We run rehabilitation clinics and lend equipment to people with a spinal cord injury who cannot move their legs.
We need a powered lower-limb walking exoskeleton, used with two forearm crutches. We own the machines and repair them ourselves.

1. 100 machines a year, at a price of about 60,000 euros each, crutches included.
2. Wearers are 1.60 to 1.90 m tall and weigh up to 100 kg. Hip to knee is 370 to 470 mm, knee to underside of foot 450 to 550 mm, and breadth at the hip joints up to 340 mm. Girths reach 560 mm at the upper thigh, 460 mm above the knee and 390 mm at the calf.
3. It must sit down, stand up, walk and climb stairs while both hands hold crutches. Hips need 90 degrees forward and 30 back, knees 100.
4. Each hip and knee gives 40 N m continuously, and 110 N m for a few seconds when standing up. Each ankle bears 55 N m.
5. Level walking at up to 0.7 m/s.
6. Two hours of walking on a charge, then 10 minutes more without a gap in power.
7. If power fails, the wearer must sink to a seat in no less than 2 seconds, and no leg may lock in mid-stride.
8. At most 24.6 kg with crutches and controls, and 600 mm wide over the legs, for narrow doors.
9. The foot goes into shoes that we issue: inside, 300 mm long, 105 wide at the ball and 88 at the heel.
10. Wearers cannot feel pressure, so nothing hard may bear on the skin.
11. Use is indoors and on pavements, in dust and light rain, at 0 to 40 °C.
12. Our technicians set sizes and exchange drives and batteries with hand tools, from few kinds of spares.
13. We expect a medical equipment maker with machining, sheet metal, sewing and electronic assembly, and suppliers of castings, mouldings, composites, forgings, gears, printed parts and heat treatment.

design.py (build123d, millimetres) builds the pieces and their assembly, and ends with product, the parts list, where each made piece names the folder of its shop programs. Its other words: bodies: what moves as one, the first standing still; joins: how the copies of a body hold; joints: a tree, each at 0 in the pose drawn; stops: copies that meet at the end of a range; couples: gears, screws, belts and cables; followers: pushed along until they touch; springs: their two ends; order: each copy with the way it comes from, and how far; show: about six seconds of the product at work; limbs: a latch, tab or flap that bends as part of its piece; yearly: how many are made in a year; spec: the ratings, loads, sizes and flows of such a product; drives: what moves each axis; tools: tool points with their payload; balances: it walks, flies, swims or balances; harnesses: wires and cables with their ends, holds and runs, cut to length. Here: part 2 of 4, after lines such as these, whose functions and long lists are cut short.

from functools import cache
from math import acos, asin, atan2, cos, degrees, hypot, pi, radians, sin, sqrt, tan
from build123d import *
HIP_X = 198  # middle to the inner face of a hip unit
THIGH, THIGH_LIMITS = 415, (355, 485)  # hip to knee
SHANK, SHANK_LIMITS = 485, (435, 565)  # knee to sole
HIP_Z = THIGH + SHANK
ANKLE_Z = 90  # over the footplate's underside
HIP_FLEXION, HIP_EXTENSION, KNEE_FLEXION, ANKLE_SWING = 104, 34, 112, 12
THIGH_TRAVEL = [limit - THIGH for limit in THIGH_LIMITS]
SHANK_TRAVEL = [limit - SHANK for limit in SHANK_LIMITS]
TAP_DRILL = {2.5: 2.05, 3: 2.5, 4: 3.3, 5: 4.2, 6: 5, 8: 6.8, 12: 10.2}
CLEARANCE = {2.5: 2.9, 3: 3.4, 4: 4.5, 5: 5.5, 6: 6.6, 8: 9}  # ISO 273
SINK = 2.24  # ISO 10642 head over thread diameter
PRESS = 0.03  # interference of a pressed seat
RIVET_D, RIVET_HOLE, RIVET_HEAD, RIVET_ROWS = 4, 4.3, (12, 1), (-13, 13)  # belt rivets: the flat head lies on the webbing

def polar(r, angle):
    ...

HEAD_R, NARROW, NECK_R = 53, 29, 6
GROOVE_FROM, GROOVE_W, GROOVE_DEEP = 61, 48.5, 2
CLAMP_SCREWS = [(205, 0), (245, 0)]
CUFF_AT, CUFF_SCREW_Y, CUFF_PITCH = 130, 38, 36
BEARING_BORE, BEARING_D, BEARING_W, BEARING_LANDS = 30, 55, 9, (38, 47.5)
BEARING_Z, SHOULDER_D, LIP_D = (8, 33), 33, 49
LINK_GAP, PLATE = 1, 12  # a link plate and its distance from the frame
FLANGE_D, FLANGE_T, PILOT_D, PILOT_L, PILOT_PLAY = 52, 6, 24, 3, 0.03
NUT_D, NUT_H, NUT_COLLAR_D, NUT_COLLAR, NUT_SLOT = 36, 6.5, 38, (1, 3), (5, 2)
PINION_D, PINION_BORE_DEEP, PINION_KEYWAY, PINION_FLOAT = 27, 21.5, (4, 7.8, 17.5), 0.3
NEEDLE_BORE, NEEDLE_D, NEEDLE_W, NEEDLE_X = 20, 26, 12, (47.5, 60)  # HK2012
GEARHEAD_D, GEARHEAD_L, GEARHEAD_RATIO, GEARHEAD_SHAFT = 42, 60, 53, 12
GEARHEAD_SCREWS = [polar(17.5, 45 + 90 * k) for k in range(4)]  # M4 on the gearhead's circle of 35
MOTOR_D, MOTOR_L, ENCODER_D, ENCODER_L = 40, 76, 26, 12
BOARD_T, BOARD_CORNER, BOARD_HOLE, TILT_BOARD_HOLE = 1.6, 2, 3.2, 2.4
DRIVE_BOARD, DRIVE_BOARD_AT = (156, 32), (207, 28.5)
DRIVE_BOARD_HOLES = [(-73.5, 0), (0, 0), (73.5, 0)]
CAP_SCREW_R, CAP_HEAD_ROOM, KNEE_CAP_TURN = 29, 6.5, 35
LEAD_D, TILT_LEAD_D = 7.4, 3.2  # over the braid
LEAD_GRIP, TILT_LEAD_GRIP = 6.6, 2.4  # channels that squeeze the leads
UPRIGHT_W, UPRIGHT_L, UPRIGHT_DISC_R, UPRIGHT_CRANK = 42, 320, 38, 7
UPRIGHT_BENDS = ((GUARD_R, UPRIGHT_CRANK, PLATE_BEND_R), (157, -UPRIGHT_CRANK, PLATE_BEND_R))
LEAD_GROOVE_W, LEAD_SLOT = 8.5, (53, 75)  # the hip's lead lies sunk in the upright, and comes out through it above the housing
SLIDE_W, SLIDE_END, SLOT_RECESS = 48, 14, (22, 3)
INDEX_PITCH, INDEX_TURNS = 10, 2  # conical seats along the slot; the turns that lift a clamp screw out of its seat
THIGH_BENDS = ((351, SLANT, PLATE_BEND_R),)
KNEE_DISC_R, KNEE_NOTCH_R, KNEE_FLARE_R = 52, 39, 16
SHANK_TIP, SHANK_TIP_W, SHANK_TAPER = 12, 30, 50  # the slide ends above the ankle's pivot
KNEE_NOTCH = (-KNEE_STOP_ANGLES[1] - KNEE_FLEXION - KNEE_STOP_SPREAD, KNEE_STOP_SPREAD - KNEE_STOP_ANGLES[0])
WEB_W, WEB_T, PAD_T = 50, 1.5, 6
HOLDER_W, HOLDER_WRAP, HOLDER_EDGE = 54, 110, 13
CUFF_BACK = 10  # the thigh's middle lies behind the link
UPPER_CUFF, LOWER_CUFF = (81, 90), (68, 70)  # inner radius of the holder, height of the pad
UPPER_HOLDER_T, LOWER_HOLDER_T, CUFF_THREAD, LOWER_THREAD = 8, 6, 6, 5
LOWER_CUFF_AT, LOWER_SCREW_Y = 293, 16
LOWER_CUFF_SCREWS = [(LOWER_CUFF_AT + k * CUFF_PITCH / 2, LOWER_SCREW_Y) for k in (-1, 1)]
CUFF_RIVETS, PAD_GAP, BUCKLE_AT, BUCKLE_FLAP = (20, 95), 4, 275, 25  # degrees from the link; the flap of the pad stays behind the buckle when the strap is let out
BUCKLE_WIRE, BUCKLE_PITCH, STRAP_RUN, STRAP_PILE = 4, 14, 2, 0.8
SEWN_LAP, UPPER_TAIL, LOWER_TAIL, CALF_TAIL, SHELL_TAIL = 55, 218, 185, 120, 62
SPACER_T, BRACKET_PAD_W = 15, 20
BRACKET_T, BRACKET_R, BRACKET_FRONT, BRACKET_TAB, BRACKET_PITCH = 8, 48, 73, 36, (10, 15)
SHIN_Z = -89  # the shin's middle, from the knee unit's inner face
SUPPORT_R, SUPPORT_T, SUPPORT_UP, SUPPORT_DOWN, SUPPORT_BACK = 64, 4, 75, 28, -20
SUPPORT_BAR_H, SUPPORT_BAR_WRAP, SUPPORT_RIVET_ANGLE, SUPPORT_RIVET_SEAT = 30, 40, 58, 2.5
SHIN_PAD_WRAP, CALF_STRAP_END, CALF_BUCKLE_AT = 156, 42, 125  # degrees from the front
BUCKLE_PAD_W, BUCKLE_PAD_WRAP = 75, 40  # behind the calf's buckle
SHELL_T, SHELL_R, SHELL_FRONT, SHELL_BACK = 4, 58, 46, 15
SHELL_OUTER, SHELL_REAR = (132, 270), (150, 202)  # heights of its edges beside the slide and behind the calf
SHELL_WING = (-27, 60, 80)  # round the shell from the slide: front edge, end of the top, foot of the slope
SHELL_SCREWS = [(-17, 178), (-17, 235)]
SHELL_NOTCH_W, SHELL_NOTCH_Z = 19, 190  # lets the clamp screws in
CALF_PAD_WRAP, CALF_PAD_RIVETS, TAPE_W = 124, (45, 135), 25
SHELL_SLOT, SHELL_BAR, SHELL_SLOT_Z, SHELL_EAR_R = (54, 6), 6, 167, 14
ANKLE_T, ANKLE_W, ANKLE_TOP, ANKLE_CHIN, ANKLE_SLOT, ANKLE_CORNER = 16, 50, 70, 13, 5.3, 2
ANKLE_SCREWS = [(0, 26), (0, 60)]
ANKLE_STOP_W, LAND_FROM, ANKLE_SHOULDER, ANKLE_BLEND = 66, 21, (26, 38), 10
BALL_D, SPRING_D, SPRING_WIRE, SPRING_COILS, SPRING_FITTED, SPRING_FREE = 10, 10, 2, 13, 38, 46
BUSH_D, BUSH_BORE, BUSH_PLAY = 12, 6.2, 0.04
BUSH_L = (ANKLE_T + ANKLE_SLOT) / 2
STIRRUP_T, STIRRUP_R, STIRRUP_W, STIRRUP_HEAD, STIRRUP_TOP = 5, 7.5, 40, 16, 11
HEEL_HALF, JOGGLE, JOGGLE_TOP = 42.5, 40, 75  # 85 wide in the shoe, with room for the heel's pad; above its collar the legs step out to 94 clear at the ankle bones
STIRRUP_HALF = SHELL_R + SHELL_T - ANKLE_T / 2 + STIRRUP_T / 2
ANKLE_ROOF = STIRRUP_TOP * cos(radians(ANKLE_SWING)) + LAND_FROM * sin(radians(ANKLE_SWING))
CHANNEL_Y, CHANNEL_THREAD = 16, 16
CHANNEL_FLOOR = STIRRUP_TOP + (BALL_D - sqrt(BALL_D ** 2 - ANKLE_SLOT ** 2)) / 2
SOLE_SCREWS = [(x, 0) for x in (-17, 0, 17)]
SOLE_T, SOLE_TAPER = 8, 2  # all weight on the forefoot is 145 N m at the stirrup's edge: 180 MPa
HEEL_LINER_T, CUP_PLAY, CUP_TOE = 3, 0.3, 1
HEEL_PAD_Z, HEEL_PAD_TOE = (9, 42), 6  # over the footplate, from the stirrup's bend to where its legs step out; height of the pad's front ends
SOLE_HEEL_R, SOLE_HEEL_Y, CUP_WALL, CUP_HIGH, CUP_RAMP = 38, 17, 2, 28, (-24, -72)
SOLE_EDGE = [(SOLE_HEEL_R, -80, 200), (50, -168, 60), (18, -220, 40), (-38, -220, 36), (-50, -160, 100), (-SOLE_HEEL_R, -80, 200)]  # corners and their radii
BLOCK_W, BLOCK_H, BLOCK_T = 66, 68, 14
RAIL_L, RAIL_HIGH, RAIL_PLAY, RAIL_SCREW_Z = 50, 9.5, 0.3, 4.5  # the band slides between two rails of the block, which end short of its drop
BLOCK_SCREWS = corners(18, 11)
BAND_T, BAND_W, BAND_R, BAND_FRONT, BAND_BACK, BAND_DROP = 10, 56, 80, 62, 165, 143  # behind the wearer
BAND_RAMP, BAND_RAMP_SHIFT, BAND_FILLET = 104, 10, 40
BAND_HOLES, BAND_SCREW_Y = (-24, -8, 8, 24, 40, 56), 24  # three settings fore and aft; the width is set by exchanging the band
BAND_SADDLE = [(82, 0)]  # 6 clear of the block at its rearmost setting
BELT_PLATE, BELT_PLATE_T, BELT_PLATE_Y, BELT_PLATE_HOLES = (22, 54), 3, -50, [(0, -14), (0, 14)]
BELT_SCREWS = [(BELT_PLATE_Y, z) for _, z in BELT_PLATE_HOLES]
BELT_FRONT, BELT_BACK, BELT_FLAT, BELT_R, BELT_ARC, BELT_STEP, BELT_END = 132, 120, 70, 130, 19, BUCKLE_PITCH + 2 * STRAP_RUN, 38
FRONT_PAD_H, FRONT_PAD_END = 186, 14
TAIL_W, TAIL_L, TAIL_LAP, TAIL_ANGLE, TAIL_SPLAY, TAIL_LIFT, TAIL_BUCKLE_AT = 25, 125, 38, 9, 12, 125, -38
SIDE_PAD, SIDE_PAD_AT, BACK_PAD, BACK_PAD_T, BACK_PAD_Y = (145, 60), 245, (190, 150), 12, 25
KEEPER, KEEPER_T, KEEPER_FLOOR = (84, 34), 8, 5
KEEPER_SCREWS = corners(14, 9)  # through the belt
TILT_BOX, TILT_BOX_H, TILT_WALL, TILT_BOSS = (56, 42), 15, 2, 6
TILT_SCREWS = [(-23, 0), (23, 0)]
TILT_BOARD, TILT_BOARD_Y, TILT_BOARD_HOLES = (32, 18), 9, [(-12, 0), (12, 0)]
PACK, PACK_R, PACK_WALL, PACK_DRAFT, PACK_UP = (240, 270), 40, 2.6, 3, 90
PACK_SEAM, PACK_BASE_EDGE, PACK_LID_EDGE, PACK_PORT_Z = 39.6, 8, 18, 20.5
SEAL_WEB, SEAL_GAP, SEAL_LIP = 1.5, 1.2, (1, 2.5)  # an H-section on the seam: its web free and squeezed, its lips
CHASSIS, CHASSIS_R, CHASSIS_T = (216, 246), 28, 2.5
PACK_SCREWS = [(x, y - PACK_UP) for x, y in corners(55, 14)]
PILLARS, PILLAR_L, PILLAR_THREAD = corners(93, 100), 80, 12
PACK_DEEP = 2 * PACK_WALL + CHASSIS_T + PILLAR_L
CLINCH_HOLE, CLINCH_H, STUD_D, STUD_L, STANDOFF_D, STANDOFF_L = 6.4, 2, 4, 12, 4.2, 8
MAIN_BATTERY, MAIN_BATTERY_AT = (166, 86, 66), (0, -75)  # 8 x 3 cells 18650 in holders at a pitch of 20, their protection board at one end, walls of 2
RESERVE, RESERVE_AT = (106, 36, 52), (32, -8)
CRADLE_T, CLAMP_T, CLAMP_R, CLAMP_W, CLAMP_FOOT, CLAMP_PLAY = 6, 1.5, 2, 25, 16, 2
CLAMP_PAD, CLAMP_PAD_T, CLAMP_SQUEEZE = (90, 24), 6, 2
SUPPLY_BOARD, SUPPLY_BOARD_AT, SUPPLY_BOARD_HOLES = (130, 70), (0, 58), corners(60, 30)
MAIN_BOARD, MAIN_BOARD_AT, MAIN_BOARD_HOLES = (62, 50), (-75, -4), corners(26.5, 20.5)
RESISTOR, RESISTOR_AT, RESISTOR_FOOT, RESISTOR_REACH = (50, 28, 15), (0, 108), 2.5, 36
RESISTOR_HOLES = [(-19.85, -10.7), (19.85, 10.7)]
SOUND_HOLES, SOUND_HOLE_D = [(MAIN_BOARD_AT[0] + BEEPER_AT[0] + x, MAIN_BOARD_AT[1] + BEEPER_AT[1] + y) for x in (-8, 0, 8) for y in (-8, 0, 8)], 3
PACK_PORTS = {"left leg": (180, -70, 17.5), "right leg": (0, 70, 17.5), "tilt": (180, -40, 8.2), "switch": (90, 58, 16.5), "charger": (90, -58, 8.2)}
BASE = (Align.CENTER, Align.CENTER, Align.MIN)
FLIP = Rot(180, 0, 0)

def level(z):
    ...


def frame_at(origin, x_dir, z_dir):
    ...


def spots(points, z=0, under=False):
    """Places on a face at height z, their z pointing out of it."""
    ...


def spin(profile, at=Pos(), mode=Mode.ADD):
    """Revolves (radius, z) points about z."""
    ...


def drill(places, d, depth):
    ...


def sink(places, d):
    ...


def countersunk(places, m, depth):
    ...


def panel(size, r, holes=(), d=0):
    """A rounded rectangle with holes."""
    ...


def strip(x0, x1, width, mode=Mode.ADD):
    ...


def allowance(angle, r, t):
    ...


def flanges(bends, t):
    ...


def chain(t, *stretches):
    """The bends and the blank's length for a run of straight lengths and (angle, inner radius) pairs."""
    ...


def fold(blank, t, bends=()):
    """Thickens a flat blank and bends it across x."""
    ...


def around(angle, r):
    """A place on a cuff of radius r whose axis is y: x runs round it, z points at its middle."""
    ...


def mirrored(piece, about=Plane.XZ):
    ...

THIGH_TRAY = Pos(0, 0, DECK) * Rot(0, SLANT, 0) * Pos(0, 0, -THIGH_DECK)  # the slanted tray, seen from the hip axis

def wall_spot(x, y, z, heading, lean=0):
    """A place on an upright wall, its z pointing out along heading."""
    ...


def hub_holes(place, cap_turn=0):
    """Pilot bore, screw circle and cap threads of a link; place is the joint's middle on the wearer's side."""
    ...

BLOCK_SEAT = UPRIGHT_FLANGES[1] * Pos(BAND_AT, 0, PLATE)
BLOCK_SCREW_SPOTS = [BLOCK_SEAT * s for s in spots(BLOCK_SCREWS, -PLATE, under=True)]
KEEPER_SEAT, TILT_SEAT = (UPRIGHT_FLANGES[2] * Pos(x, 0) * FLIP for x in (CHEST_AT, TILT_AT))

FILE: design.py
def upright_blank():
    with BuildSketch() as s:
        Circle(UPRIGHT_DISC_R)
        strip(0, UPRIGHT_L, UPRIGHT_W)
        fillet([v for v in s.vertices() if 0 < v.X < UPRIGHT_DISC_R], NECK_R)
        fillet(s.vertices().group_by(Axis.X)[-1], 14)
    return s.sketch, PLATE, UPRIGHT_BENDS


def make_upright():
    with BuildPart() as p:
        fold(*upright_blank())
        hub_holes(Pos(0, 0, PLATE))
        for start, deep in ((0, LEAD_GRIP), (LEAD_SLOT[0], PLATE)):
            with BuildSketch(level(PLATE - deep)):
                with Locations(((start + LEAD_SLOT[1]) / 2, 0)):
                    SlotCenterToCenter(LEAD_SLOT[1] - start, LEAD_GROOVE_W)
            extrude(amount=2 * PLATE, mode=Mode.SUBTRACT)
        drill(BLOCK_SCREW_SPOTS, CLEARANCE[6], PLATE)
        drill([KEEPER_SEAT * s for s in spots(KEEPER_SCREWS)], 4, PLATE)
        drill([TILT_SEAT * s for s in spots(TILT_SCREWS)], 3, PLATE)
    return p.part


def slot_ends(travel):
    """The slot's ends meet the clamp screws at the longest and the shortest setting."""
    play = (CLEARANCE[8] - 8) / 2
    return CLAMP_SCREWS[0][0] - travel[1] + play, CLAMP_SCREWS[1][0] - travel[0] - play


def index_seats(travel):
    xs = range(CLAMP_SCREWS[0][0] - travel[1], CLAMP_SCREWS[1][0] - travel[0] + 1, INDEX_PITCH)
    return spots([(x, 0) for x in xs], SLOT_RECESS[1], under=True)


def setting_slot(travel):
    """Both countersunk clamp screws sit in conical seats, which hold the length and the joint's torque by their form: 3.1 kN a screw at 125 N m."""
    top, bottom = slot_ends(travel)
    for width, depth in ((CLEARANCE[8], PLATE), SLOT_RECESS):
        with BuildSketch(mode=Mode.PRIVATE) as slot:
            with Locations(((top + bottom) / 2, 0)):
                SlotCenterToCenter(bottom - top, width)
        extrude(slot.sketch, depth, mode=Mode.SUBTRACT)
    sink(index_seats(travel), SINK * 8)


SLIDE_SEAT = Pos(0, 0, GROOVE_DEEP - PLATE)
KNEE_FLANGE = flanges(THIGH_BENDS, PLATE)[1]
KNEE_AT = THIGH - (THIGH_TRAY * SLIDE_SEAT * KNEE_FLANGE).position.X  # along the slide's blank
KNEE_HUB = KNEE_FLANGE * Pos(KNEE_AT, 0) * Rot(0, 180, 0)


def thigh_slide_blank():
    """A bar that flares into the knee's disc; the stop pins run in the notch of its rim."""
    first, last = KNEE_NOTCH
    with BuildSketch() as s:
        strip(slot_ends(THIGH_TRAVEL)[0] - SLIDE_END, KNEE_AT, SLIDE_W)
        fillet(s.vertices().group_by(Axis.X)[0], 8)
        with Locations((KNEE_AT, 0)):
            Circle(KNEE_DISC_R)
        fillet([v for v in s.vertices() if KNEE_AT - KNEE_DISC_R < v.X < KNEE_AT], KNEE_FLARE_R)
        with Locations((KNEE_AT, 0)):
            Polygon((0, 0), *(polar(80, first + (last - first) * k / 3) for k in range(4)), align=None, mode=Mode.SUBTRACT)
            Circle(KNEE_NOTCH_R)
    return s.sketch, PLATE, THIGH_BENDS


@cache
def make_right_thigh_slide():
    with BuildPart() as p:
        fold(*thigh_slide_blank())
        setting_slot(THIGH_TRAVEL)
        hub_holes(KNEE_HUB, -KNEE_CAP_TURN)
        drill(spots(LOWER_CUFF_SCREWS, PLATE), LOWER_THREAD, PLATE)
    return p.part


def make_left_thigh_slide():
    return mirrored(make_right_thigh_slide())


SLIDE_ANKLE_HOLES = [(SHANK - ANKLE_Z - z, y) for y, z in ANKLE_SCREWS]
SLIDE_SHELL_HOLES = sorted({(SHANK - z, k * y) for y, z in SHELL_SCREWS for k in (-1, 1)})


def shank_slide_blank():
    top, tip = slot_ends(SHANK_TRAVEL)[0] - SLIDE_END, SHANK - ANKLE_Z - SHANK_TIP
    edge = [(top, -SLIDE_W / 2), (tip - SHANK_TAPER, -SLIDE_W / 2), (tip, -SHANK_TIP_W / 2)]
    with BuildSketch() as s:
        Polygon(*edge, *((x, -y) for x, y in edge[::-1]), align=None)
        fillet(s.vertices(), 8)
    return s.sketch, PLATE


def make_shank_slide():
    with BuildPart() as p:
        extrude(*shank_slide_blank())
        setting_slot(SHANK_TRAVEL)
        countersunk(spots(SLIDE_ANKLE_HOLES, PLATE), 8, PLATE)
        drill(spots(SLIDE_SHELL_HOLES, PLATE), 5, PLATE)
    return p.part


# ================================================================ cuffs
SPACER_HOLES = [(-CUFF_PITCH / 2, 0), (CUFF_PITCH / 2, 0)]


def make_cuff_spacer():
    with BuildPart() as p:
        extrude(panel((HOLDER_W, 2 * HOLDER_EDGE), 5), SPACER_T)
        drill(spots(SPACER_HOLES, SPACER_T), CLEARANCE[CUFF_THREAD], SPACER_T)
    return p.part


HOLDER_HOLES = [(HOLDER_EDGE, -CUFF_PITCH / 2), (HOLDER_EDGE, CUFF_PITCH / 2)]
UPPER_TAB, LOWER_TAB = (HOLDER_EDGE + y + CUFF_BACK for y in (CUFF_SCREW_Y, LOWER_SCREW_Y))
HOLDERS = {  # length of the tab, inner radius, thickness, thread of its screws
    "Upper": (UPPER_TAB, UPPER_CUFF[0], UPPER_HOLDER_T, CUFF_THREAD), "Lower": (LOWER_TAB, LOWER_CUFF[0], LOWER_HOLDER_T, LOWER_THREAD)}


def holder_blank(tab, r, t):
    bends, length = chain(t, tab, (HOLDER_WRAP - 6, r), 6)
    with BuildSketch() as s:
        strip(0, length, HOLDER_W)
        fillet(s.vertices(), 5)
    return s.sketch, t, bends


def rivet_spots(r, angles, rows=RIVET_ROWS):
    return [Pos(0, y) * around(a, r) for a in angles for y in rows]


def rivet_holes(middle, r, angles, rows=RIVET_ROWS):
    drill([middle * place * FLIP for place in rivet_spots(r + 1, angles, rows)], RIVET_HOLE, 10)


def cuff_holder(tab, r, t, m):
    """A flat tab and an arc behind the thigh."""
    with BuildPart() as p:
        fold(*holder_blank(tab, r, t))
        drill(spots(HOLDER_HOLES, t), CLEARANCE[m], t)
        rivet_holes(Pos(tab, 0, t + r), t + r, CUFF_RIVETS)
    return p.part


def make_upper_holder():
    return cuff_holder(*HOLDERS["Upper"])


def make_lower_holder():
    return cuff_holder(*HOLDERS["Lower"])


def wrap_blank(outer_r, width, t, angle):
    """A band of cloth that lies round a limb."""
    bends, length = chain(t, (angle, outer_r - t))
    with BuildSketch() as s:
        strip(0, length, width)
    return s.sketch, t, bends


PAD_START, CALF_PAD_START = BUCKLE_AT - BUCKLE_FLAP, 90 - CALF_PAD_WRAP / 2
WRAPS = {  # outer radius, width, thickness, angle; rivet holes
    "upper_pad": ((UPPER_CUFF[0] - WEB_T, UPPER_CUFF[1], PAD_T, 360 - PAD_GAP), []),
    "lower_pad": ((LOWER_CUFF[0] - WEB_T, LOWER_CUFF[1], PAD_T, 360 - PAD_GAP), []),
    "shin_pad": ((SUPPORT_R - SUPPORT_T, SUPPORT_UP + SUPPORT_DOWN + 6, PAD_T, SHIN_PAD_WRAP), []),
    "buckle_pad": ((SUPPORT_R, BUCKLE_PAD_W, PAD_T, BUCKLE_PAD_WRAP), []),
    "calf_pad": ((SHELL_R - WEB_T, SHELL_REAR[1] - SHELL_REAR[0] - 6, PAD_T, CALF_PAD_WRAP), []),
    "shell_tape": ((SHELL_R, TAPE_W, WEB_T, CALF_PAD_WRAP), [a - CALF_PAD_START for a in CALF_PAD_RIVETS]),
}


def wrap(name):
    sizes, rivets = WRAPS[name]
    with BuildPart() as p:
        fold(*wrap_blank(*sizes))
        if rivets:
            rivet_holes(Pos(0, 0, sizes[0]), sizes[0], rivets, [0])
    return p.part


def make_upper_pad():
    return wrap("upper_pad")


def make_lower_pad():
    return wrap("lower_pad")


def make_shin_pad():
    return wrap("shin_pad")


def make_buckle_pad():
    """A flap on the buckle's tab, between the calf and the steel."""
    return wrap("buckle_pad")


def make_calf_pad():
    return wrap("calf_pad")


def make_shell_tape():
    """Hook tape, riveted into the calf shell under its pad."""
    return wrap("shell_tape")


def bar_place(r, bar):
    """Radius of the bar that a strap of outer radius r turns round, and its angle beyond the strap's arc."""
    return hypot(r + bar / 2, STRAP_RUN), degrees(atan2(STRAP_RUN, r + bar / 2))


def buckle_gap(r):
    """The angle from a buckle's middle to the arc of the strap on either side."""
    reach, beyond = bar_place(r, BUCKLE_WIRE)
    return degrees(asin(BUCKLE_PITCH / 2 / reach)) + beyond


def buckle_spot(angle, r):
    return around(angle, sqrt(bar_place(r, BUCKLE_WIRE)[0] ** 2 - (BUCKLE_PITCH / 2) ** 2)) * FLIP


def turn_back(r, bar, lap):
    """The stretches of a strap's end that goes round a bar and lies back on itself for the length lap."""
    if not lap:
        return []
    (reach, beyond), back = bar_place(r, bar), r + STRAP_PILE
    drop = acos((back - bar / 2) / reach)
    free = reach * sin(drop)
    return [STRAP_RUN, (beyond - 180 - degrees(drop), bar / 2), free, (-degrees((lap - free - STRAP_RUN) / back), back), STRAP_RUN]


def cuff_strap(r, tail):
    start = BUCKLE_AT + buckle_gap(r) - 360
    return r, start, BUCKLE_AT - buckle_gap(r), BUCKLE_WIRE, (SEWN_LAP, tail), CUFF_RIVETS


CALF_R = SUPPORT_R + WEB_T
SHELL_STRAP_R, SHELL_BAR_D = 130, hypot(SHELL_BAR, SHELL_T)
SHELL_BAR_R, SHELL_BAR_BEYOND = bar_place(SHELL_STRAP_R, SHELL_BAR_D)
SHELL_BAR_ANGLE = degrees(asin((SHELL_R + SHELL_T / 2) / SHELL_BAR_R))
STRAPS = {  # outer radius, first and last angle, the bar's diameter, what is turned back at each end, rivets
    "upper_strap": cuff_strap(UPPER_CUFF[0], UPPER_TAIL),
    "lower_strap": cuff_strap(LOWER_CUFF[0], LOWER_TAIL),
    "calf_strap": (CALF_R, CALF_STRAP_END, 360 - CALF_BUCKLE_AT - buckle_gap(CALF_R), BUCKLE_WIRE, (0, CALF_TAIL), [SUPPORT_RIVET_ANGLE]),
    "buckle_tab": (CALF_R, CALF_STRAP_END, CALF_BUCKLE_AT - buckle_gap(CALF_R), BUCKLE_WIRE, (0, SEWN_LAP), [SUPPORT_RIVET_ANGLE]),
    "shell_strap": (SHELL_STRAP_R, SHELL_BAR_BEYOND - SHELL_BAR_ANGLE, SHELL_BAR_ANGLE - SHELL_BAR_BEYOND, SHELL_BAR_D, (SEWN_LAP, SHELL_TAIL), []),
}


def strap_run(name):
    """The bends, the blank's length, and which bend is the arc round the limb."""
    r, first, last, bar, laps, _ = STRAPS[name]
    before, after = (turn_back(r, bar, lap) for lap in laps)
    return *chain(WEB_T, *before[::-1], (last - first, r - WEB_T), *after), 2 * bool(before)


def strap_blank(name):
    bends, length, _ = strap_run(name)
    with BuildSketch() as s:
        strip(0, length, WEB_W)
    return s.sketch, WEB_T, bends


def strap_middle(name):
    """The limb's axis, seen from the strap."""
    (bends, _, arc), (r, first, *_) = strap_run(name), STRAPS[name]
    return flanges(bends, WEB_T)[arc] * Pos(bends[arc][0], 0) * around(first, r).inverse()


def strap(name):
    """One end is sewn round a bar; the tail is threaded round the other, pulled tight and laid back on its hook-and-loop."""
    r, *_, rivets = STRAPS[name]
    with BuildPart() as p:
        fold(*strap_blank(name))
        if rivets:
            rivet_holes(strap_middle(name), r, rivets)
    return p.part


def make_upper_strap():
    return strap("upper_strap")


def make_lower_strap():
    return strap("lower_strap")


def make_calf_strap():
    return strap("calf_strap")


def make_buckle_tab():
    return strap("buckle_tab")


def make_shell_strap():
    return strap("shell_strap")


def make_bracket_pad():
    """Stands 3 proud of the knee bracket's screws, whose heads lie in its two holes."""
    return plate(panel((BRACKET_PAD_W, HOLDER_W), 5, [(0, y) for _, y in HOLDER_HOLES], 11), PAD_T)


BRACKET_SIDE = HOLDER_EDGE + CUFF_SCREW_Y + BRACKET_FRONT - BRACKET_R
BRACKET_BENDS, BRACKET_L = chain(BRACKET_T, BRACKET_SIDE, (90, BRACKET_R), BRACKET_TAB)
BRACKET_GRID = BRACKET_L - BRACKET_TAB - SHIN_Z - SPACER_T - BRACKET_T - BRACKET_R  # in front of the shin's middle
BRACKET_GRID_SPOTS = [flanges(BRACKET_BENDS, BRACKET_T)[1] * Pos(BRACKET_GRID, 0, BRACKET_T) * place for place in GridLocations(*BRACKET_PITCH, 3, 3)]
SUPPORT_SCREWS = [(k * BRACKET_PITCH[0], 0) for k in (-1, 0, 1)]


def knee_bracket_blank():
    with BuildSketch() as s:
        strip(0, BRACKET_L, HOLDER_W)
        fillet(s.vertices().group_by(Axis.X)[-1], 16)
        fillet(s.vertices().group_by(Axis.X)[0], 5)
    return s.sketch, BRACKET_T, BRACKET_BENDS


def make_knee_bracket():
    """Reaches round the front of the shin; nine holes set the support's place."""
    with BuildPart() as p:
        fold(*knee_bracket_blank())
        drill(spots(HOLDER_HOLES, BRACKET_T), CLEARANCE[CUFF_THREAD], BRACKET_T)
        drill(BRACKET_GRID_SPOTS, CLEARANCE[4], BRACKET_T)
    return p.part


SUPPORT_RIVETS = (-SUPPORT_RIVET_ANGLE, SUPPORT_RIVET_ANGLE)


def make_knee_support():
    """A half shell under the kneecap with a bar across its front, which follows the bracket's bend; y is up, -z forward."""
    middle = (SUPPORT_UP - SUPPORT_DOWN) / 2
    with BuildPart() as p:
        with BuildSketch(Plane.XZ.offset(SUPPORT_DOWN)):
            Circle(SUPPORT_R)
        extrude(amount=-SUPPORT_UP - SUPPORT_DOWN)
        with BuildSketch(Plane.YZ):
            with Locations((middle, SUPPORT_BACK - SUPPORT_R)):
                RectangleRounded(SUPPORT_UP + SUPPORT_DOWN, 2 * SUPPORT_R, 14)
        extrude(amount=SUPPORT_R + 1, both=True, mode=Mode.INTERSECT)
        with BuildSketch(Plane.XZ):
            RectangleRounded(2 * SUPPORT_R, 2 * BRACKET_FRONT, BRACKET_R - 1)
            Polygon((0, 0), *(polar(2 * BRACKET_FRONT, k * SUPPORT_BAR_WRAP - 90) for k in (-1, 1)), align=None, mode=Mode.INTERSECT)
        extrude(amount=SUPPORT_BAR_H / 2, both=True)
        Cylinder(SUPPORT_R - SUPPORT_T, 4 * SUPPORT_UP, rotation=(90, 0, 0), mode=Mode.SUBTRACT)
        drill(spots(SUPPORT_SCREWS, -BRACKET_FRONT, under=True), 5, 8)  # M4 heat-set inserts
        rivet_holes(Pos(), SUPPORT_R, SUPPORT_RIVETS)
        drill([place * FLIP for place in rivet_spots(SUPPORT_R - SUPPORT_RIVET_SEAT, SUPPORT_RIVETS)], 8, SUPPORT_T)
    return p.part


# ================================================================ ankle and foot
SHELL_BENDS, SHELL_L = chain(SHELL_T, SHELL_FRONT + SHELL_BACK, (180, SHELL_R), SHELL_FRONT + SHELL_BACK)


def calf_shell_blank():
    """High beside the slide, arched over the ankle joint and over the heel, and down to the inner ankle pivot; y is the height."""
    (low, high), (arch, rim), middle, pivot = SHELL_OUTER, SHELL_REAR, SHELL_L / 2, SHELL_L - SHELL_FRONT
    ear, foot, (front, top_end, slope_end) = SHELL_EAR_R, ANKLE_Z - SHELL_EAR_R, (SHELL_FRONT + x for x in SHELL_WING)
    side, over = ANKLE_W / 2 + 2, ANKLE_Z + ANKLE_TOP + 2
    edge = [(0, low, 4), (SHELL_FRONT - side, low, 4), (SHELL_FRONT - side, over, 4), (SHELL_FRONT + side, over, 4), (SHELL_FRONT + side + 22, low, 10),
            (middle, arch + 4, 60), (pivot - ear - 30, low, 30), (pivot - ear, low - 25, 0), (pivot - ear, foot, ear - 1),
            (pivot + ear, foot, ear - 1), (pivot + ear, low - 25, 20), (SHELL_L, low - 2, 10), (SHELL_L, rim, 6), (slope_end, rim, 25),
            (top_end, high, 12), (front, high, 8), (front, rim, 4), (0, rim, 6)]
    with BuildSketch() as s:
        Polygon(*((x, y) for x, y, _ in edge), align=None)
        for x, y, r in edge:
            if r:
                fillet(s.vertices().sort_by_distance((x, y, 0))[0], r)
        with Locations(*((SHELL_FRONT + y, z) for y, z in SHELL_SCREWS)):
            Circle(CLEARANCE[5] / 2, mode=Mode.SUBTRACT)
        with Locations((SHELL_FRONT, high)):
            SlotCenterToCenter(2 * (high - SHELL_NOTCH_Z), SHELL_NOTCH_W, rotation=90, mode=Mode.SUBTRACT)
        with Locations((pivot, ANKLE_Z)):
            Circle(BUSH_D / 2 + 0.1, mode=Mode.SUBTRACT)
        with Locations(*((middle + k * (middle - SHELL_BAR - SHELL_SLOT[1] / 2), SHELL_SLOT_Z) for k in (-1, 1))):
            SlotOverall(*SHELL_SLOT, rotation=90, mode=Mode.SUBTRACT)
    return s.sketch, SHELL_T, SHELL_BENDS


@cache
def make_right_calf_shell():
    with BuildPart() as p:
        fold(*calf_shell_blank())
        rivet_holes(Pos(SHELL_FRONT + SHELL_BACK, sum(SHELL_REAR) / 2, SHELL_T + SHELL_R), SHELL_T + SHELL_R, CALF_PAD_RIVETS, [0])
    return p.part


def make_left_calf_shell():
    return mirrored(make_right_calf_shell())


CHANNEL_SPOTS = [frame_at((k * CHANNEL_Y, ANKLE_TOP, 0), (1, 0, 0), (0, 1, 0)) for k in (-1, 1)]


def make_ankle_body():
    """Double-action joint: the stirrup swings in the slot, whose roof stops it both ways; y is up."""
    wide, narrow = ANKLE_STOP_W / 2, ANKLE_W / 2
    edge = [(wide, 0), (wide, ANKLE_SHOULDER[0]), (narrow, ANKLE_SHOULDER[1]), (narrow, ANKLE_TOP)]
    with BuildPart() as p:
        with BuildSketch() as side:
            with BuildLine():
                Polyline(*edge, *((-x, y) for x, y in edge[::-1]))
                ThreePointArc((-wide, 0), (0, -ANKLE_CHIN), (wide, 0))
            make_face()
            fillet([v for v in side.vertices() if v.Y < ANKLE_TOP - 1], ANKLE_BLEND)
            fillet(side.vertices().group_by(Axis.Y)[-1], ANKLE_CORNER)
        extrude(amount=ANKLE_T / 2, both=True)
        with Locations((0, ANKLE_ROOF)):
            Box(2 * ANKLE_W, ANKLE_W, ANKLE_SLOT, align=(Align.CENTER, Align.MAX, Align.CENTER), mode=Mode.SUBTRACT)
        drill(spots([(0, 0)], ANKLE_T / 2), BUSH_D, ANKLE_T / 2)
        drill(spots([(0, 0)]), 6, ANKLE_T)
        drill(spots(ANKLE_SCREWS, ANKLE_T / 2), 8, ANKLE_T)
        drill(CHANNEL_SPOTS, TAP_DRILL[12], ANKLE_TOP - CHANNEL_FLOOR)
        drill(CHANNEL_SPOTS, 12, CHANNEL_THREAD)
    return p.part


JOGGLE_R = STIRRUP_R + STIRRUP_T / 2
JOGGLE_RUN = (STIRRUP_HALF - HEEL_HALF - 2 * JOGGLE_R * (1 - cos(radians(JOGGLE)))) / sin(radians(JOGGLE))
JOGGLE_FOOT = JOGGLE_TOP - 2 * JOGGLE_R * sin(radians(JOGGLE)) - JOGGLE_RUN * cos(radians(JOGGLE))
STIRRUP_LEG = [ANKLE_Z + STIRRUP_TOP - JOGGLE_TOP, (JOGGLE, STIRRUP_R), JOGGLE_RUN, (-JOGGLE, STIRRUP_R),
               JOGGLE_FOOT - SOLE_T - STIRRUP_T - STIRRUP_R, (90, STIRRUP_R)]
STIRRUP_BENDS, STIRRUP_L = chain(STIRRUP_T, *STIRRUP_LEG, 2 * (HEEL_HALF - STIRRUP_R - STIRRUP_T), *STIRRUP_LEG[::-1])
STIRRUP_FLANGES = flanges(STIRRUP_BENDS, STIRRUP_T)
STIRRUP_PIVOTS = [Pos(STIRRUP_TOP, 0) * FLIP, STIRRUP_FLANGES[-1] * Pos(STIRRUP_L - STIRRUP_TOP, 0) * FLIP]
STIRRUP_THREADS = [STIRRUP_FLANGES[3] * Pos(STIRRUP_L / 2, 0) * s for s in spots(SOLE_SCREWS, under=True)]


def stirrup_blank():
    """Its head is level under the balls; the two lands fall away by the ankle's swing."""
    half = ANKLE_STOP_W / 2
    head = [(0, -LAND_FROM), ((half - LAND_FROM) * tan(radians(ANKLE_SWING)), -half), (STIRRUP_HEAD, -half)]
    with BuildSketch() as s:
        strip(0, STIRRUP_L, STIRRUP_W)
        Polygon(*head, *((x, -y) for x, y in head[::-1]), align=None)
        fillet(s.vertices().group_by(Axis.X)[-2], 4)
        fillet(s.vertices().group_by(Axis.X)[-1], STIRRUP_TOP)
    return s.sketch, STIRRUP_T, STIRRUP_BENDS


def make_stirrup():
    with BuildPart() as p:
        fold(*stirrup_blank())
        drill(STIRRUP_PIVOTS, BUSH_D, STIRRUP_T)
        drill(STIRRUP_THREADS, 5, STIRRUP_T)
    return p.part


def make_ankle_bush():
    r, bore = (BUSH_D - BUSH_PLAY) / 2, BUSH_BORE / 2
    with BuildPart() as p:
        spin([(bore, 0), (r, 0), (r, BUSH_L - 0.3), (r - 0.3, BUSH_L), (bore, BUSH_L)])
    return p.part


def make_ankle_spring():
    return ring(SPRING_D - 2 * SPRING_WIRE, SPRING_D, SPRING_FITTED)


SOLE_SLOPE = Pos(0, CUP_RAMP[1], SOLE_T) * Rot(SOLE_TAPER, 0, 0)


def footplate_blank():
    r = SOLE_HEEL_R
    with BuildSketch() as s:
        with BuildLine():
            ThreePointArc((-r, SOLE_HEEL_Y), (0, SOLE_HEEL_Y + r), (r, SOLE_HEEL_Y))
            Polyline((r, SOLE_HEEL_Y), *((x, y) for x, y, _ in SOLE_EDGE), (-r, SOLE_HEEL_Y))
        make_face()
        for x, y, corner in SOLE_EDGE:
            fillet(s.vertices().sort_by_distance((x, y, 0))[0], corner)
    return s.sketch, SOLE_T


@cache
def make_left_footplate():
    """Flat on the shoe's sole and thinner toward the toe; the stirrup lies on its full thickness, and the screws end 1 short of the stirrup's top."""
    with BuildPart() as p:
        extrude(*footplate_blank())
        split(bisect_by=Plane(SOLE_SLOPE), keep=Keep.BOTTOM)
        countersunk(spots(SOLE_SCREWS, under=True), 5, SOLE_T)
    return p.part


def make_right_footplate():
    return mirrored(make_left_footplate(), Plane.YZ)


def make_heel_cup():
    """A wall round the heel that lines the stirrup's legs, and a floor flush with the stirrup; both ramp down toward the arch."""
    (full, none), floor = CUP_RAMP, STIRRUP_T
    with BuildPart() as p:
        for inset, z, mode in ((0, 0, Mode.ADD), (CUP_WALL, floor, Mode.SUBTRACT)):
            with BuildSketch(level(z)):
                with Locations((0, SOLE_HEEL_Y - 50)):
                    SlotCenterToCenter(100, 2 * (SOLE_HEEL_R - inset), rotation=90)
            extrude(amount=CUP_HIGH, mode=mode)
        with BuildSketch(Plane.YZ):
            Polygon((-200, 0), (none, 0), (none, floor), (full, CUP_HIGH), (-200, CUP_HIGH), align=None)
        extrude(amount=2 * SOLE_HEEL_R, both=True, mode=Mode.SUBTRACT)
        with BuildSketch(Plane.YZ):
            Polygon((none, CUP_TOE), (full, floor), (none, floor), align=None)
        extrude(amount=SOLE_HEEL_R - CUP_WALL, both=True, mode=Mode.SUBTRACT)
        with BuildSketch(Plane.XZ):
            Rectangle(2 * HEEL_HALF, 2 * CUP_HIGH)
            with Locations((0, floor + STIRRUP_R)):
                Rectangle(2 * (HEEL_HALF - STIRRUP_T) - 0.4, CUP_HIGH, align=(Align.CENTER, Align.MIN), mode=Mode.SUBTRACT)
        extrude(amount=STIRRUP_W / 2 + CUP_PLAY, both=True, mode=Mode.SUBTRACT)
    return p.part


def make_heel_liner():
    """Cushions the heel on the cup's floor, the stirrup and its screw holes."""
    half, back, front = HEEL_HALF - STIRRUP_T - STIRRUP_R, SOLE_HEEL_Y + SOLE_HEEL_R - CUP_WALL - HEEL_LINER_T - 1, CUP_RAMP[0]
    with BuildSketch() as s:
        with Locations((0, (back + front) / 2)):
            Rectangle(2 * half, back - front)
        fillet(s.vertices().group_by(Axis.Y)[-1], half - 1)
        fillet(s.vertices().group_by(Axis.Y)[0], 3)
    return plate(s.sketch, HEEL_LINER_T)


def heel_pad_blank():
    """Runs round the heel inside cup and stirrup; its ends fall with the cup's ramp."""
    (low, high), (full, none) = HEEL_PAD_Z, CUP_RAMP
    side, ramp = SOLE_HEEL_Y - none, full - none
    bends, length = chain(HEEL_LINER_T, side, (180, SOLE_HEEL_R - CUP_WALL - HEEL_LINER_T), side)
    with BuildSketch() as s:
        Polygon((0, 0), (length, 0), (length, HEEL_PAD_TOE), (length - ramp, high - low), (ramp, high - low), (0, HEEL_PAD_TOE), align=None)
    return s.sketch, HEEL_LINER_T, bends


def make_heel_pad():
    with BuildPart() as p:
        fold(*heel_pad_blank())
    return p.part


# ================================================================ pelvis
BAND_Z = HIP_Z + BLOCK_SEAT.position.X
BAND_HALF = HIP_X - LINK_GAP - BLOCK_SEAT.position.Z - BLOCK_T  # to its outer face
CHEST_Z = HIP_Z + KEEPER_SEAT.position.X
CHEST_HALF = HIP_X - LINK_GAP - KEEPER_SEAT.position.Z
BLOCK_BACK = Rot(0, -UPRIGHT_CRANK, 0)
BLOCK_BAND_SCREWS = [(0, -BAND_SCREW_Y), (0, BAND_SCREW_Y)]
BLOCK_CHANNEL = (-BAND_W / 2, BAND_W / 2 + RAIL_PLAY)
RAIL_SCREW, RAIL_T = wall_spot(BLOCK_H / 2, 0, BLOCK_T + RAIL_SCREW_Z, 0), (BLOCK_H - BAND_W) / 2

def make_band_block():
    """A wedge between the leaning upright and the plumb side of the band; a set screw in the upper rail holds the band down on the lower."""
    with BuildPart() as p:
        extrude(level(BLOCK_T) * panel((BLOCK_H, BLOCK_W), 6), -2 * BLOCK_T)
        split(bisect_by=Plane(BLOCK_BACK), keep=Keep.TOP)
        with BuildSketch(level(BLOCK_T)):
            Rectangle(BLOCK_H, RAIL_L)
            strip(*BLOCK_CHANNEL, RAIL_L, Mode.SUBTRACT)
        extrude(amount=RAIL_HIGH)
        drill([RAIL_SCREW], 5, RAIL_T)
        drill([BLOCK_BACK * s for s in spots(BLOCK_SCREWS, under=True)], 6, 2 * BLOCK_T)
        drill(spots(BLOCK_BAND_SCREWS, BLOCK_T), 6, 2 * BLOCK_T)
    return p.part


def band_run(r, t):
    side = BAND_FRONT + BAND_BACK - BAND_R
    return chain(t, side, (90, r), 2 * (BAND_HALF - BAND_T - BAND_R), (90, r), side)


def band_blank(r=BAND_R, t=BAND_T, width=BAND_W):
    """Level at the sides, dropping through each corner to the sacrum."""
    bends, length = band_run(r, t)
    corner = allowance(90, r, t) / allowance(90, BAND_R, BAND_T)
    mitre = width / 2 * tan(atan2(BAND_DROP, BAND_RAMP) / 2)
    edges = []
    for k in (-1, 1):
        x = bends[0][0] + (BAND_RAMP_SHIFT + k * mitre) * corner
        half = [(0, k * width / 2), (x, k * width / 2), (x + BAND_RAMP * corner, k * width / 2 - BAND_DROP)]
        edges += (half + [(length - x, y) for x, y in half[::-1]])[::-k]
    with BuildSketch() as s:
        Polygon(*edges, align=None)
        fillet([v for v in s.vertices() if 1 < v.X < length - 1], BAND_FILLET)
        fillet([v for v in s.vertices() if not 1 < v.X < length - 1], 6)
    return s.sketch, t, bends


BAND_BENDS, BAND_L = band_run(BAND_R, BAND_T)
BAND_FLANGES = flanges(BAND_BENDS, BAND_T)


def band_spots(points):
    """Places on the inside of both sides of the band, by distance behind the hip and height."""
    return ([Pos(BAND_FRONT + y, z, BAND_T) for y, z in points]
            + [BAND_FLANGES[2] * Pos(BAND_L - BAND_FRONT - y, z, BAND_T) for y, z in points])


BAND_PACK_SPOTS = [BAND_FLANGES[1] * Pos(BAND_L / 2 + x, y + PACK_UP - BAND_DROP, BAND_T) for x, y in PACK_SCREWS]


def make_pelvic_band():
    with BuildPart() as p:
        fold(*band_blank())
        countersunk(band_spots([(y, 0) for y in BAND_HOLES]), 6, BAND_T)
        countersunk(BAND_PACK_SPOTS, 5, BAND_T)
        drill(band_spots(BELT_SCREWS), 5, BAND_T)
        drill(band_spots(BAND_SADDLE), 3, BAND_T)
    return p.part


def band_pad_blank():
    """As long as the band, so that its front ends are covered too."""
    return band_blank(BAND_R - PAD_T, PAD_T, BAND_W + 12)


def make_band_pad():
    with BuildPart() as p:
        fold(*band_pad_blank())
    return p.part


def belt_corner(half):
    """From the belt's side round to its flat front: the stretches, and how deep they are from front to back."""
    a = radians(BELT_ARC)
    r = (half - BELT_FLAT - BELT_R * sin(a) - BELT_STEP * cos(a)) / (1 - sin(a))
    return [(90 - BELT_ARC, r), BELT_STEP, (BELT_ARC, BELT_R)], BELT_R * (1 - cos(a)) + BELT_STEP * sin(a) + r * cos(a)


def belt_tail():
    """From the front's curve round the buckle and back across the whole front: 215 of hook-and-loop, 750 N, for half of the belt's 463 at 125 N m."""
    run, turn, free, (_, back), _ = turn_back(BELT_R + WEB_T, BUCKLE_WIRE, BELT_FLAT)
    return [run, turn, free, (-180 - BELT_ARC - turn[0], back), 2 * BELT_FLAT, (-BELT_ARC, back), FRONT_PAD_END]


def belt_eye(corner):
    """From a corner's curve round the buckle's other bar, where it is sewn."""
    return turn_back(corner[0][1] + WEB_T, BUCKLE_WIRE, SEWN_LAP)


def waist_blank(tab):
    """From the band's left end to the buckle, or from its right end across the front pad and through the buckle."""
    corner, deep = belt_corner(BAND_HALF)
    onward = [corner[0], *belt_eye(corner)] if tab else [*corner, 2 * BELT_FLAT, corner[-1], *belt_tail()]
    bends, length = chain(WEB_T, BELT_FRONT - deep - BELT_END, *onward)
    with BuildSketch() as s:
        strip(0, length, WEB_W)
        with Locations(*((-y - BELT_END, z) for y, z in BELT_SCREWS)):
            Circle(CLEARANCE[5] / 2, mode=Mode.SUBTRACT)
    return s.sketch, WEB_T, bends


def make_waist_belt():
    with BuildPart() as p:
        fold(*waist_blank(False))
    return p.part


def make_waist_tab():
    with BuildPart() as p:
        fold(*waist_blank(True))
    return p.part


def make_belt_plate():
    """Clamps the whole width of a waist belt's end to the band."""
    return plate(panel(BELT_PLATE, 4, BELT_PLATE_HOLES, CLEARANCE[5]), BELT_PLATE_T)


def chest_belt_blank():
    """All round the chest, outside both uprights: one end is sewn round the buckle, the other is pulled tight through it."""
    corner, deep = belt_corner(CHEST_HALF)
    side, to_right = BELT_FRONT + BELT_BACK - 2 * deep, [*belt_tail()[::-1], corner[-1], 2 * BELT_FLAT, *corner[::-1]]
    to_left = [*to_right, side, *corner, 2 * BELT_FLAT, *corner[::-1]]
    bends, length = chain(WEB_T, *to_left, side, corner[0], *belt_eye(corner))
    uprights = chain(WEB_T, *to_right, BELT_FRONT - deep)[1], chain(WEB_T, *to_left, BELT_BACK - deep)[1]
    with BuildSketch() as s:
        strip(0, length, WEB_W)
        with Locations(*((x + y, z) for x in uprights for z, y in KEEPER_SCREWS)):
            Circle(CLEARANCE[4] / 2, mode=Mode.SUBTRACT)
    return s.sketch, WEB_T, bends


def make_chest_belt():
    with BuildPart() as p:
        fold(*chest_belt_blank())
    return p.part


def front_pad_blank():
    wing = (BELT_ARC, BELT_R - PAD_T)
    bends, length = chain(PAD_T, FRONT_PAD_END, wing, 2 * BELT_FLAT, wing, FRONT_PAD_END)
    with BuildSketch() as s:
        strip(0, length, FRONT_PAD_H)
        fillet(s.vertices(), 12)
    return s.sketch, PAD_T, bends


def make_front_pad():
    with BuildPart() as p:
        fold(*front_pad_blank())
    return p.part


def plate(sketch, t):
    with BuildPart() as p:
        extrude(sketch, t)
    return p.part


def make_front_strap():
    return plate(panel((TAIL_W, TAIL_L), 3), WEB_T)


def make_pad_binding():
    """Edges the front pad between the two belts and their buckles."""
    return plate(panel((FRONT_PAD_END, round(CHEST_Z - BAND_Z) - WEB_W - 3 * BUCKLE_WIRE), 1), WEB_T)


def make_side_pad():
    return plate(panel(SIDE_PAD, 18), PAD_T)


def make_back_pad():
    return plate(panel(BACK_PAD, 35), BACK_PAD_T)


def make_belt_keeper():
    """Clamps the chest belt to the upright, with four screws through the webbing."""
    with BuildPart() as p:
        extrude(panel(KEEPER, 12), KEEPER_T)
        fillet(p.faces().sort_by(Axis.Z)[-1].edges(), 3)
        Box(WEB_W + 1, KEEPER[1], WEB_T - 0.3, align=BASE, mode=Mode.SUBTRACT)
        drill(spots(KEEPER_SCREWS, KEEPER_T), CLEARANCE[4], KEEPER_T)
        drill(spots(KEEPER_SCREWS, KEEPER_T), 8.5, KEEPER_T - KEEPER_FLOOR)
    return p.part


TILT_BOSSES = [(x, TILT_BOARD_Y) for x, _ in TILT_BOARD_HOLES]


def make_tilt_box():
    with BuildPart() as p:
        extrude(panel(TILT_BOX, 7, TILT_SCREWS, CLEARANCE[3]), TILT_BOX_H)
        with BuildSketch(level(TILT_WALL)):
            RectangleRounded(TILT_BOX[0] - 2 * TILT_WALL, TILT_BOX[1] - 2 * TILT_WALL, 5)
            with Locations(*TILT_SCREWS):
                Circle(4.5, mode=Mode.SUBTRACT)
        extrude(amount=TILT_BOX_H, mode=Mode.SUBTRACT)
        with Locations(*TILT_BOSSES):
            Cylinder(2.8, TILT_BOSS + 1, align=BASE)
        drill(spots(TILT_BOSSES, TILT_BOSS + 1), 1.7, TILT_BOSS - 0.4)
        with BuildSketch(Plane.XZ):  # the lid pinches the lead in this notch
            with Locations((0, TILT_BOX_H)):
                SlotOverall(2 * TILT_LEAD_GRIP, TILT_LEAD_D, rotation=90)
        extrude(amount=TILT_BOX[1], mode=Mode.SUBTRACT)
    return p.part


def make_tilt_lid():
    with BuildPart() as p:
        extrude(panel(TILT_BOX, 7), TILT_WALL + 1)
        fillet(p.faces().sort_by(Axis.Z)[-1].edges(), 2)
        drill(spots(TILT_SCREWS, TILT_WALL + 1), CLEARANCE[3], TILT_WALL + 1)
    return p.part


# ================================================================ pack
def pack_body(lid, inset=0, skirt=0):
    """The solid form of a half of the pack, standing on its rim, or with inset the room in it."""
    high, edge = (PACK_DEEP - PACK_SEAM, PACK_LID_EDGE) if lid else (PACK_SEAM, PACK_BASE_EDGE)
    less = inset - skirt * tan(radians(PACK_DRAFT))
    with BuildPart() as p:
        extrude(level(-skirt) * panel([size - 2 * less for size in PACK], PACK_R - less), high - inset + skirt, taper=PACK_DRAFT)
        fillet(p.faces().sort_by(Axis.Z)[-1].edges(), edge - inset)
    return p.part


BASE_IN_PACK = Pos(0, 0, PACK_SEAM) * FLIP


def pack_wall_spot(heading, along):
    reach = PACK[heading == 90] / 2 - (PACK_SEAM - PACK_PORT_Z) * tan(radians(PACK_DRAFT))
    return Rot(0, 0, heading) * wall_spot(reach, along, PACK_PORT_Z, 0, -PACK_DRAFT)


def port_spot(name):
    return pack_wall_spot(*PACK_PORTS[name][:2])


def make_pack_base():
    with BuildPart() as p:
        add(pack_body(False))
        add(pack_body(False, PACK_WALL, 1), mode=Mode.SUBTRACT)
        drill([BASE_IN_PACK * s for s in spots(PACK_SCREWS, under=True)], CLEARANCE[5], PACK_WALL)
        for name, (_, _, d) in PACK_PORTS.items():
            drill([BASE_IN_PACK * port_spot(name) * Pos(0, 0, 1)], d, PACK_WALL + 2)
    return p.part


def make_pack_lid():
    with BuildPart() as p:
        add(pack_body(True, skirt=-SEAL_GAP))
        add(pack_body(True, PACK_WALL, 1), mode=Mode.SUBTRACT)
        drill(spots(PILLARS, PACK_DEEP - PACK_SEAM), CLEARANCE[4], PACK_WALL)
        drill(spots(SOUND_HOLES, PACK_DEEP - PACK_SEAM), SOUND_HOLE_D, PACK_WALL)
    return p.part


def clamp_feet(size, at):
    return [(at[0] + k * (size[0] / 2 + CLAMP_PLAY + CLAMP_T + CLAMP_R + CLAMP_FOOT / 2), at[1]) for k in (-1, 1)]


CLAMP_FEET = clamp_feet(MAIN_BATTERY, MAIN_BATTERY_AT) + clamp_feet(RESERVE, RESERVE_AT)
STANDOFFS = [(at[0] + x, at[1] + y) for at, holes in ((SUPPLY_BOARD_AT, SUPPLY_BOARD_HOLES), (MAIN_BOARD_AT, MAIN_BOARD_HOLES)) for x, y in holes]
RESISTOR_STUDS = [(RESISTOR_AT[0] + x, RESISTOR_AT[1] + y) for x, y in RESISTOR_HOLES]


def make_pack_chassis():
    with BuildPart() as p:
        extrude(panel(CHASSIS, CHASSIS_R), CHASSIS_T)
        for points, d in ((PACK_SCREWS, CLINCH_HOLE), (PILLARS + CLAMP_FEET, STUD_D), (STANDOFFS, STANDOFF_D), (RESISTOR_STUDS, 3)):
            drill(spots(points, CHASSIS_T), d, CHASSIS_T)
    return p.part


def make_battery_cradle():
    """A rubber mat under both batteries."""
    with BuildPart() as p:
        with BuildSketch():
            for size, at, rim in ((MAIN_BATTERY, MAIN_BATTERY_AT, 0), (RESERVE, RESERVE_AT, 11)):
                with Locations(at):
                    RectangleRounded(size[0], size[1] + 2 * rim, 4)
            with Locations(*PACK_SCREWS):
                Circle(5, mode=Mode.SUBTRACT)
        extrude(amount=CRADLE_T)
    return p.part


def make_clamp_pad():
    return plate(panel(CLAMP_PAD, 3), CLAMP_PAD_T)


def clamp_blank(size):
    """A hat section over a battery; nuts draw its feet onto the chassis."""
    side = size[2] + CRADLE_T + CLAMP_PAD_T - CLAMP_SQUEEZE - CLAMP_T - 2 * CLAMP_R
    up, down = (90, CLAMP_R), (-90, CLAMP_R)
    bends, length = chain(CLAMP_T, CLAMP_FOOT, up, side, down, size[0] + 2 * (CLAMP_PLAY - CLAMP_R), down, side, up, CLAMP_FOOT)
    with BuildSketch() as s:
        strip(0, length, CLAMP_W)
        fillet(s.vertices(), 3)
        with Locations((CLAMP_FOOT / 2, 0), (length - CLAMP_FOOT / 2, 0)):
            Circle(CLEARANCE[4] / 2, mode=Mode.SUBTRACT)
    return s.sketch, CLAMP_T, bends


def make_main_clamp():
    with BuildPart() as p:
        fold(*clamp_blank(MAIN_BATTERY))
    return p.part


def make_reserve_clamp():
    with BuildPart() as p:
        fold(*clamp_blank(RESERVE))
    return p.part


def make_drive_board():
    return plate(panel(DRIVE_BOARD, BOARD_CORNER, DRIVE_BOARD_HOLES, BOARD_HOLE), BOARD_T)


def make_supply_board():
    return plate(panel(SUPPLY_BOARD, BOARD_CORNER, SUPPLY_BOARD_HOLES, BOARD_HOLE), BOARD_T)


def make_main_board():
    return plate(panel(MAIN_BOARD, BOARD_CORNER, MAIN_BOARD_HOLES, BOARD_HOLE), BOARD_T)


def make_tilt_board():
    return plate(panel(TILT_BOARD, BOARD_CORNER, TILT_BOARD_HOLES, TILT_BOARD_HOLE), BOARD_T)


# ================================================================ bought parts
def hexagon(across, z, high, mode=Mode.ADD):
    with BuildSketch(level(z), mode=Mode.PRIVATE) as s:
        RegularPolygon(across / 2, 6, major_radius=False)
    extrude(s.sketch, high, mode=mode)


def turned(profile):
    with BuildPart() as p:
        spin(profile)
    return p.part


def ring(bore, d, high):
    return turned([(bore / 2, 0), (d / 2, 0), (d / 2, high), (bore / 2, high)])


def screw(m, length, head, key):
    """A shank under the head's (radius, z) points, with a hexagon socket."""
    with BuildPart() as p:
        spin([(0, -length), (0.4 * m, -length), (m / 2, 0.1 * m - length), *head, (0, head[-1][1])])
        hexagon(key, head[-1][1], -0.4 * m, Mode.SUBTRACT)
    return p.part


def cap_screw(m, length):
    r, key = {2.5: (2.25, 2), 3: (2.75, 2.5), 4: (3.5, 3), 5: (4.25, 4)}[m]
    return screw(m, length, [(m / 2, 0), (r, 0), (r, 0.9 * m), (0.9 * r, m)], key)


def button_screw(m, length):
    r, key = {3: (2.85, 2), 4: (3.8, 2.5), 5: (4.75, 3), 6: (5.25, 4)}[m]
    return screw(m, length, [(m / 2, 0), (r, 0), (r, 0.08 * m), (0.9 * r, 0.22 * m), (0.68 * r, 0.42 * m), (0.46 * r, 0.55 * m)], key)


def collar_screw():
    """ISO 7380-2: its collar laps over the bush onto the stirrup."""
    return screw(6, 20, [(3, 0), (6.8, 0), (6.8, 1.2), (5, 1.2), (4, 2.5), (2.5, 3.3)], 4)


def sunk_screw(m, length):
    return screw(m, length, [(m / 2, (1 - SINK) * m / 2), (SINK * m / 2, 0)], {5: 3, 6: 4, 8: 5}[m])


def set_screw(m, length):
    return screw(m, length, [(m / 2, 0)], m / 2)


def nut(m, across, high):
    with BuildPart() as p:
        hexagon(across, 0, high)
        Cylinder(m / 2, high, align=BASE, mode=Mode.SUBTRACT)
    return p.part


def locking_nut(m):
    across, flats, high = {3: (5.5, 2.4, 4), 4: (7, 3.2, 5), 6: (10, 5.2, 7)}[m]
    with BuildPart() as p:
        add(nut(m, across, flats))
        spin([(m / 2, flats), (0.47 * across, flats), (0.4 * across, high), (m / 2, high)])
    return p.part


def dome_nut():
    with BuildPart() as p:
        hexagon(8, 0, 4)
        Cylinder(3.8, 6.2, align=BASE)
        with Locations((0, 0, 6.2)):
            Sphere(3.8, arc_size1=0, align=BASE)
        drill([FLIP], 5, 6)
    return p.part


def dowel(d, length):
    return turned([(0, 0), (0.4 * d, 0), (d / 2, 0.1 * d), (d / 2, length - 0.1 * d), (0.4 * d, length), (0, length)])


def rivet(grip):
    """As set: the flat head on z = 0, the tail rolled over at the far side."""
    r, (head_d, head_t) = RIVET_D / 2, RIVET_HEAD
    return turned([(0, head_t), (head_d / 2 - 0.6, head_t), (head_d / 2, 0), (r, 0), (r, -grip), (3.5, -grip), (3.2, -grip - 0.9), (r, -grip - 1.4), (0, -grip - 1.4)])


def clinch_nut():
    return turned([(2.5, -0.9), (CLINCH_HOLE / 2, -0.9), (CLINCH_HOLE / 2, 0), (4.35, 0), (4.35, CLINCH_H), (2.5, CLINCH_H)])


def clinch_stud(m, length):
    """Its head sinks flush into the sheet's far face."""
    return turned([(0, 0), (m / 2, 0), (m / 2, length - 0.4), (m / 2 - 0.4, length), (0, length)])


def block(size, r):
    with BuildPart() as p:
        Box(*size, align=BASE)
        fillet(p.edges().filter_by(Axis.Y), r)
    return p.part


def ball():
    with BuildPart() as p:
        Sphere(BALL_D / 2)
    return p.part


def outer_ring():
    """With its balls and both seals."""
    seal, land, r = BEARING_LANDS[0] / 2 + 0.05, BEARING_LANDS[1] / 2, BEARING_D / 2
    half = [(seal, 0.4), (land, 0.4), (land, 0), (r - 0.3, 0), (r, 0.3)]
    return turned(half + [(x, BEARING_W - z) for x, z in half[::-1]])


def inner_ring():
    half = [(BEARING_BORE / 2, 0.4), (BEARING_BORE / 2 + 0.4, 0), (BEARING_LANDS[0] / 2, 0)]
    return turned(half + [(x, BEARING_W - z) for x, z in half[::-1]])


def gearhead_case():
    r = GEARHEAD_D / 2
    with BuildPart() as p:
        spin([(7.55, 2), (NEEDLE_D / 2 - PRESS, 2), (NEEDLE_D / 2 - PRESS, 0), (r - 0.5, 0), (r, -0.5), (r, 0.5 - GEARHEAD_L), (r - 0.5, -GEARHEAD_L),
              (5, -GEARHEAD_L), (5, 6 - GEARHEAD_L), (17, 6 - GEARHEAD_L), (17, -16), (7.55, -16)])
        drill(spots(GEARHEAD_SCREWS), 4, 10)
    return p.part


def gearhead_output():
    """The planet carriers and the keyed shaft."""
    r = (GEARHEAD_SHAFT - PILOT_PLAY) / 2
    with BuildPart() as p:
        spin([(0, 24), (r - 0.5, 24), (r, 23.5), (r, 2.5), (7.5, 2.5), (7.5, -16.1), (16.5, -16.1), (16.5, 6.1 - GEARHEAD_L), (0, 6.1 - GEARHEAD_L)])
        with Locations((r - 0.5, 0, 4)):
            Box(4, PINION_KEYWAY[0], 16, align=BASE)
    return p.part


def motor_stator():
    r = MOTOR_D / 2
    return turned([(3.05, 0), (r, 0), (r, 1 - MOTOR_L), (r - 1, -MOTOR_L), (3.05, -MOTOR_L), (3.05, 8 - MOTOR_L), (14, 8 - MOTOR_L), (14, -7), (3.05, -7)])


def motor_rotor():
    """Armature, commutator, and the shaft with the first sun wheel."""
    return turned([(0, 5.5), (4.5, 5.5), (4.5, 0.1), (3, 0.1), (3, -7.1), (13.5, -7.1), (13.5, 20 - MOTOR_L), (6, 20 - MOTOR_L),
                   (6, 8.1 - MOTOR_L), (3, 8.1 - MOTOR_L), (3, -8 - MOTOR_L), (0, -8 - MOTOR_L)])


def motor_encoder():
    r = ENCODER_D / 2
    return turned([(3.5, 0), (r, 0), (r, 1 - ENCODER_L), (r - 1, -ENCODER_L), (0, -ENCODER_L), (0, -9), (3.5, -9)])


RING_Z = BEARING_Z[1] + BEARING_W + NUT_COLLAR[1]
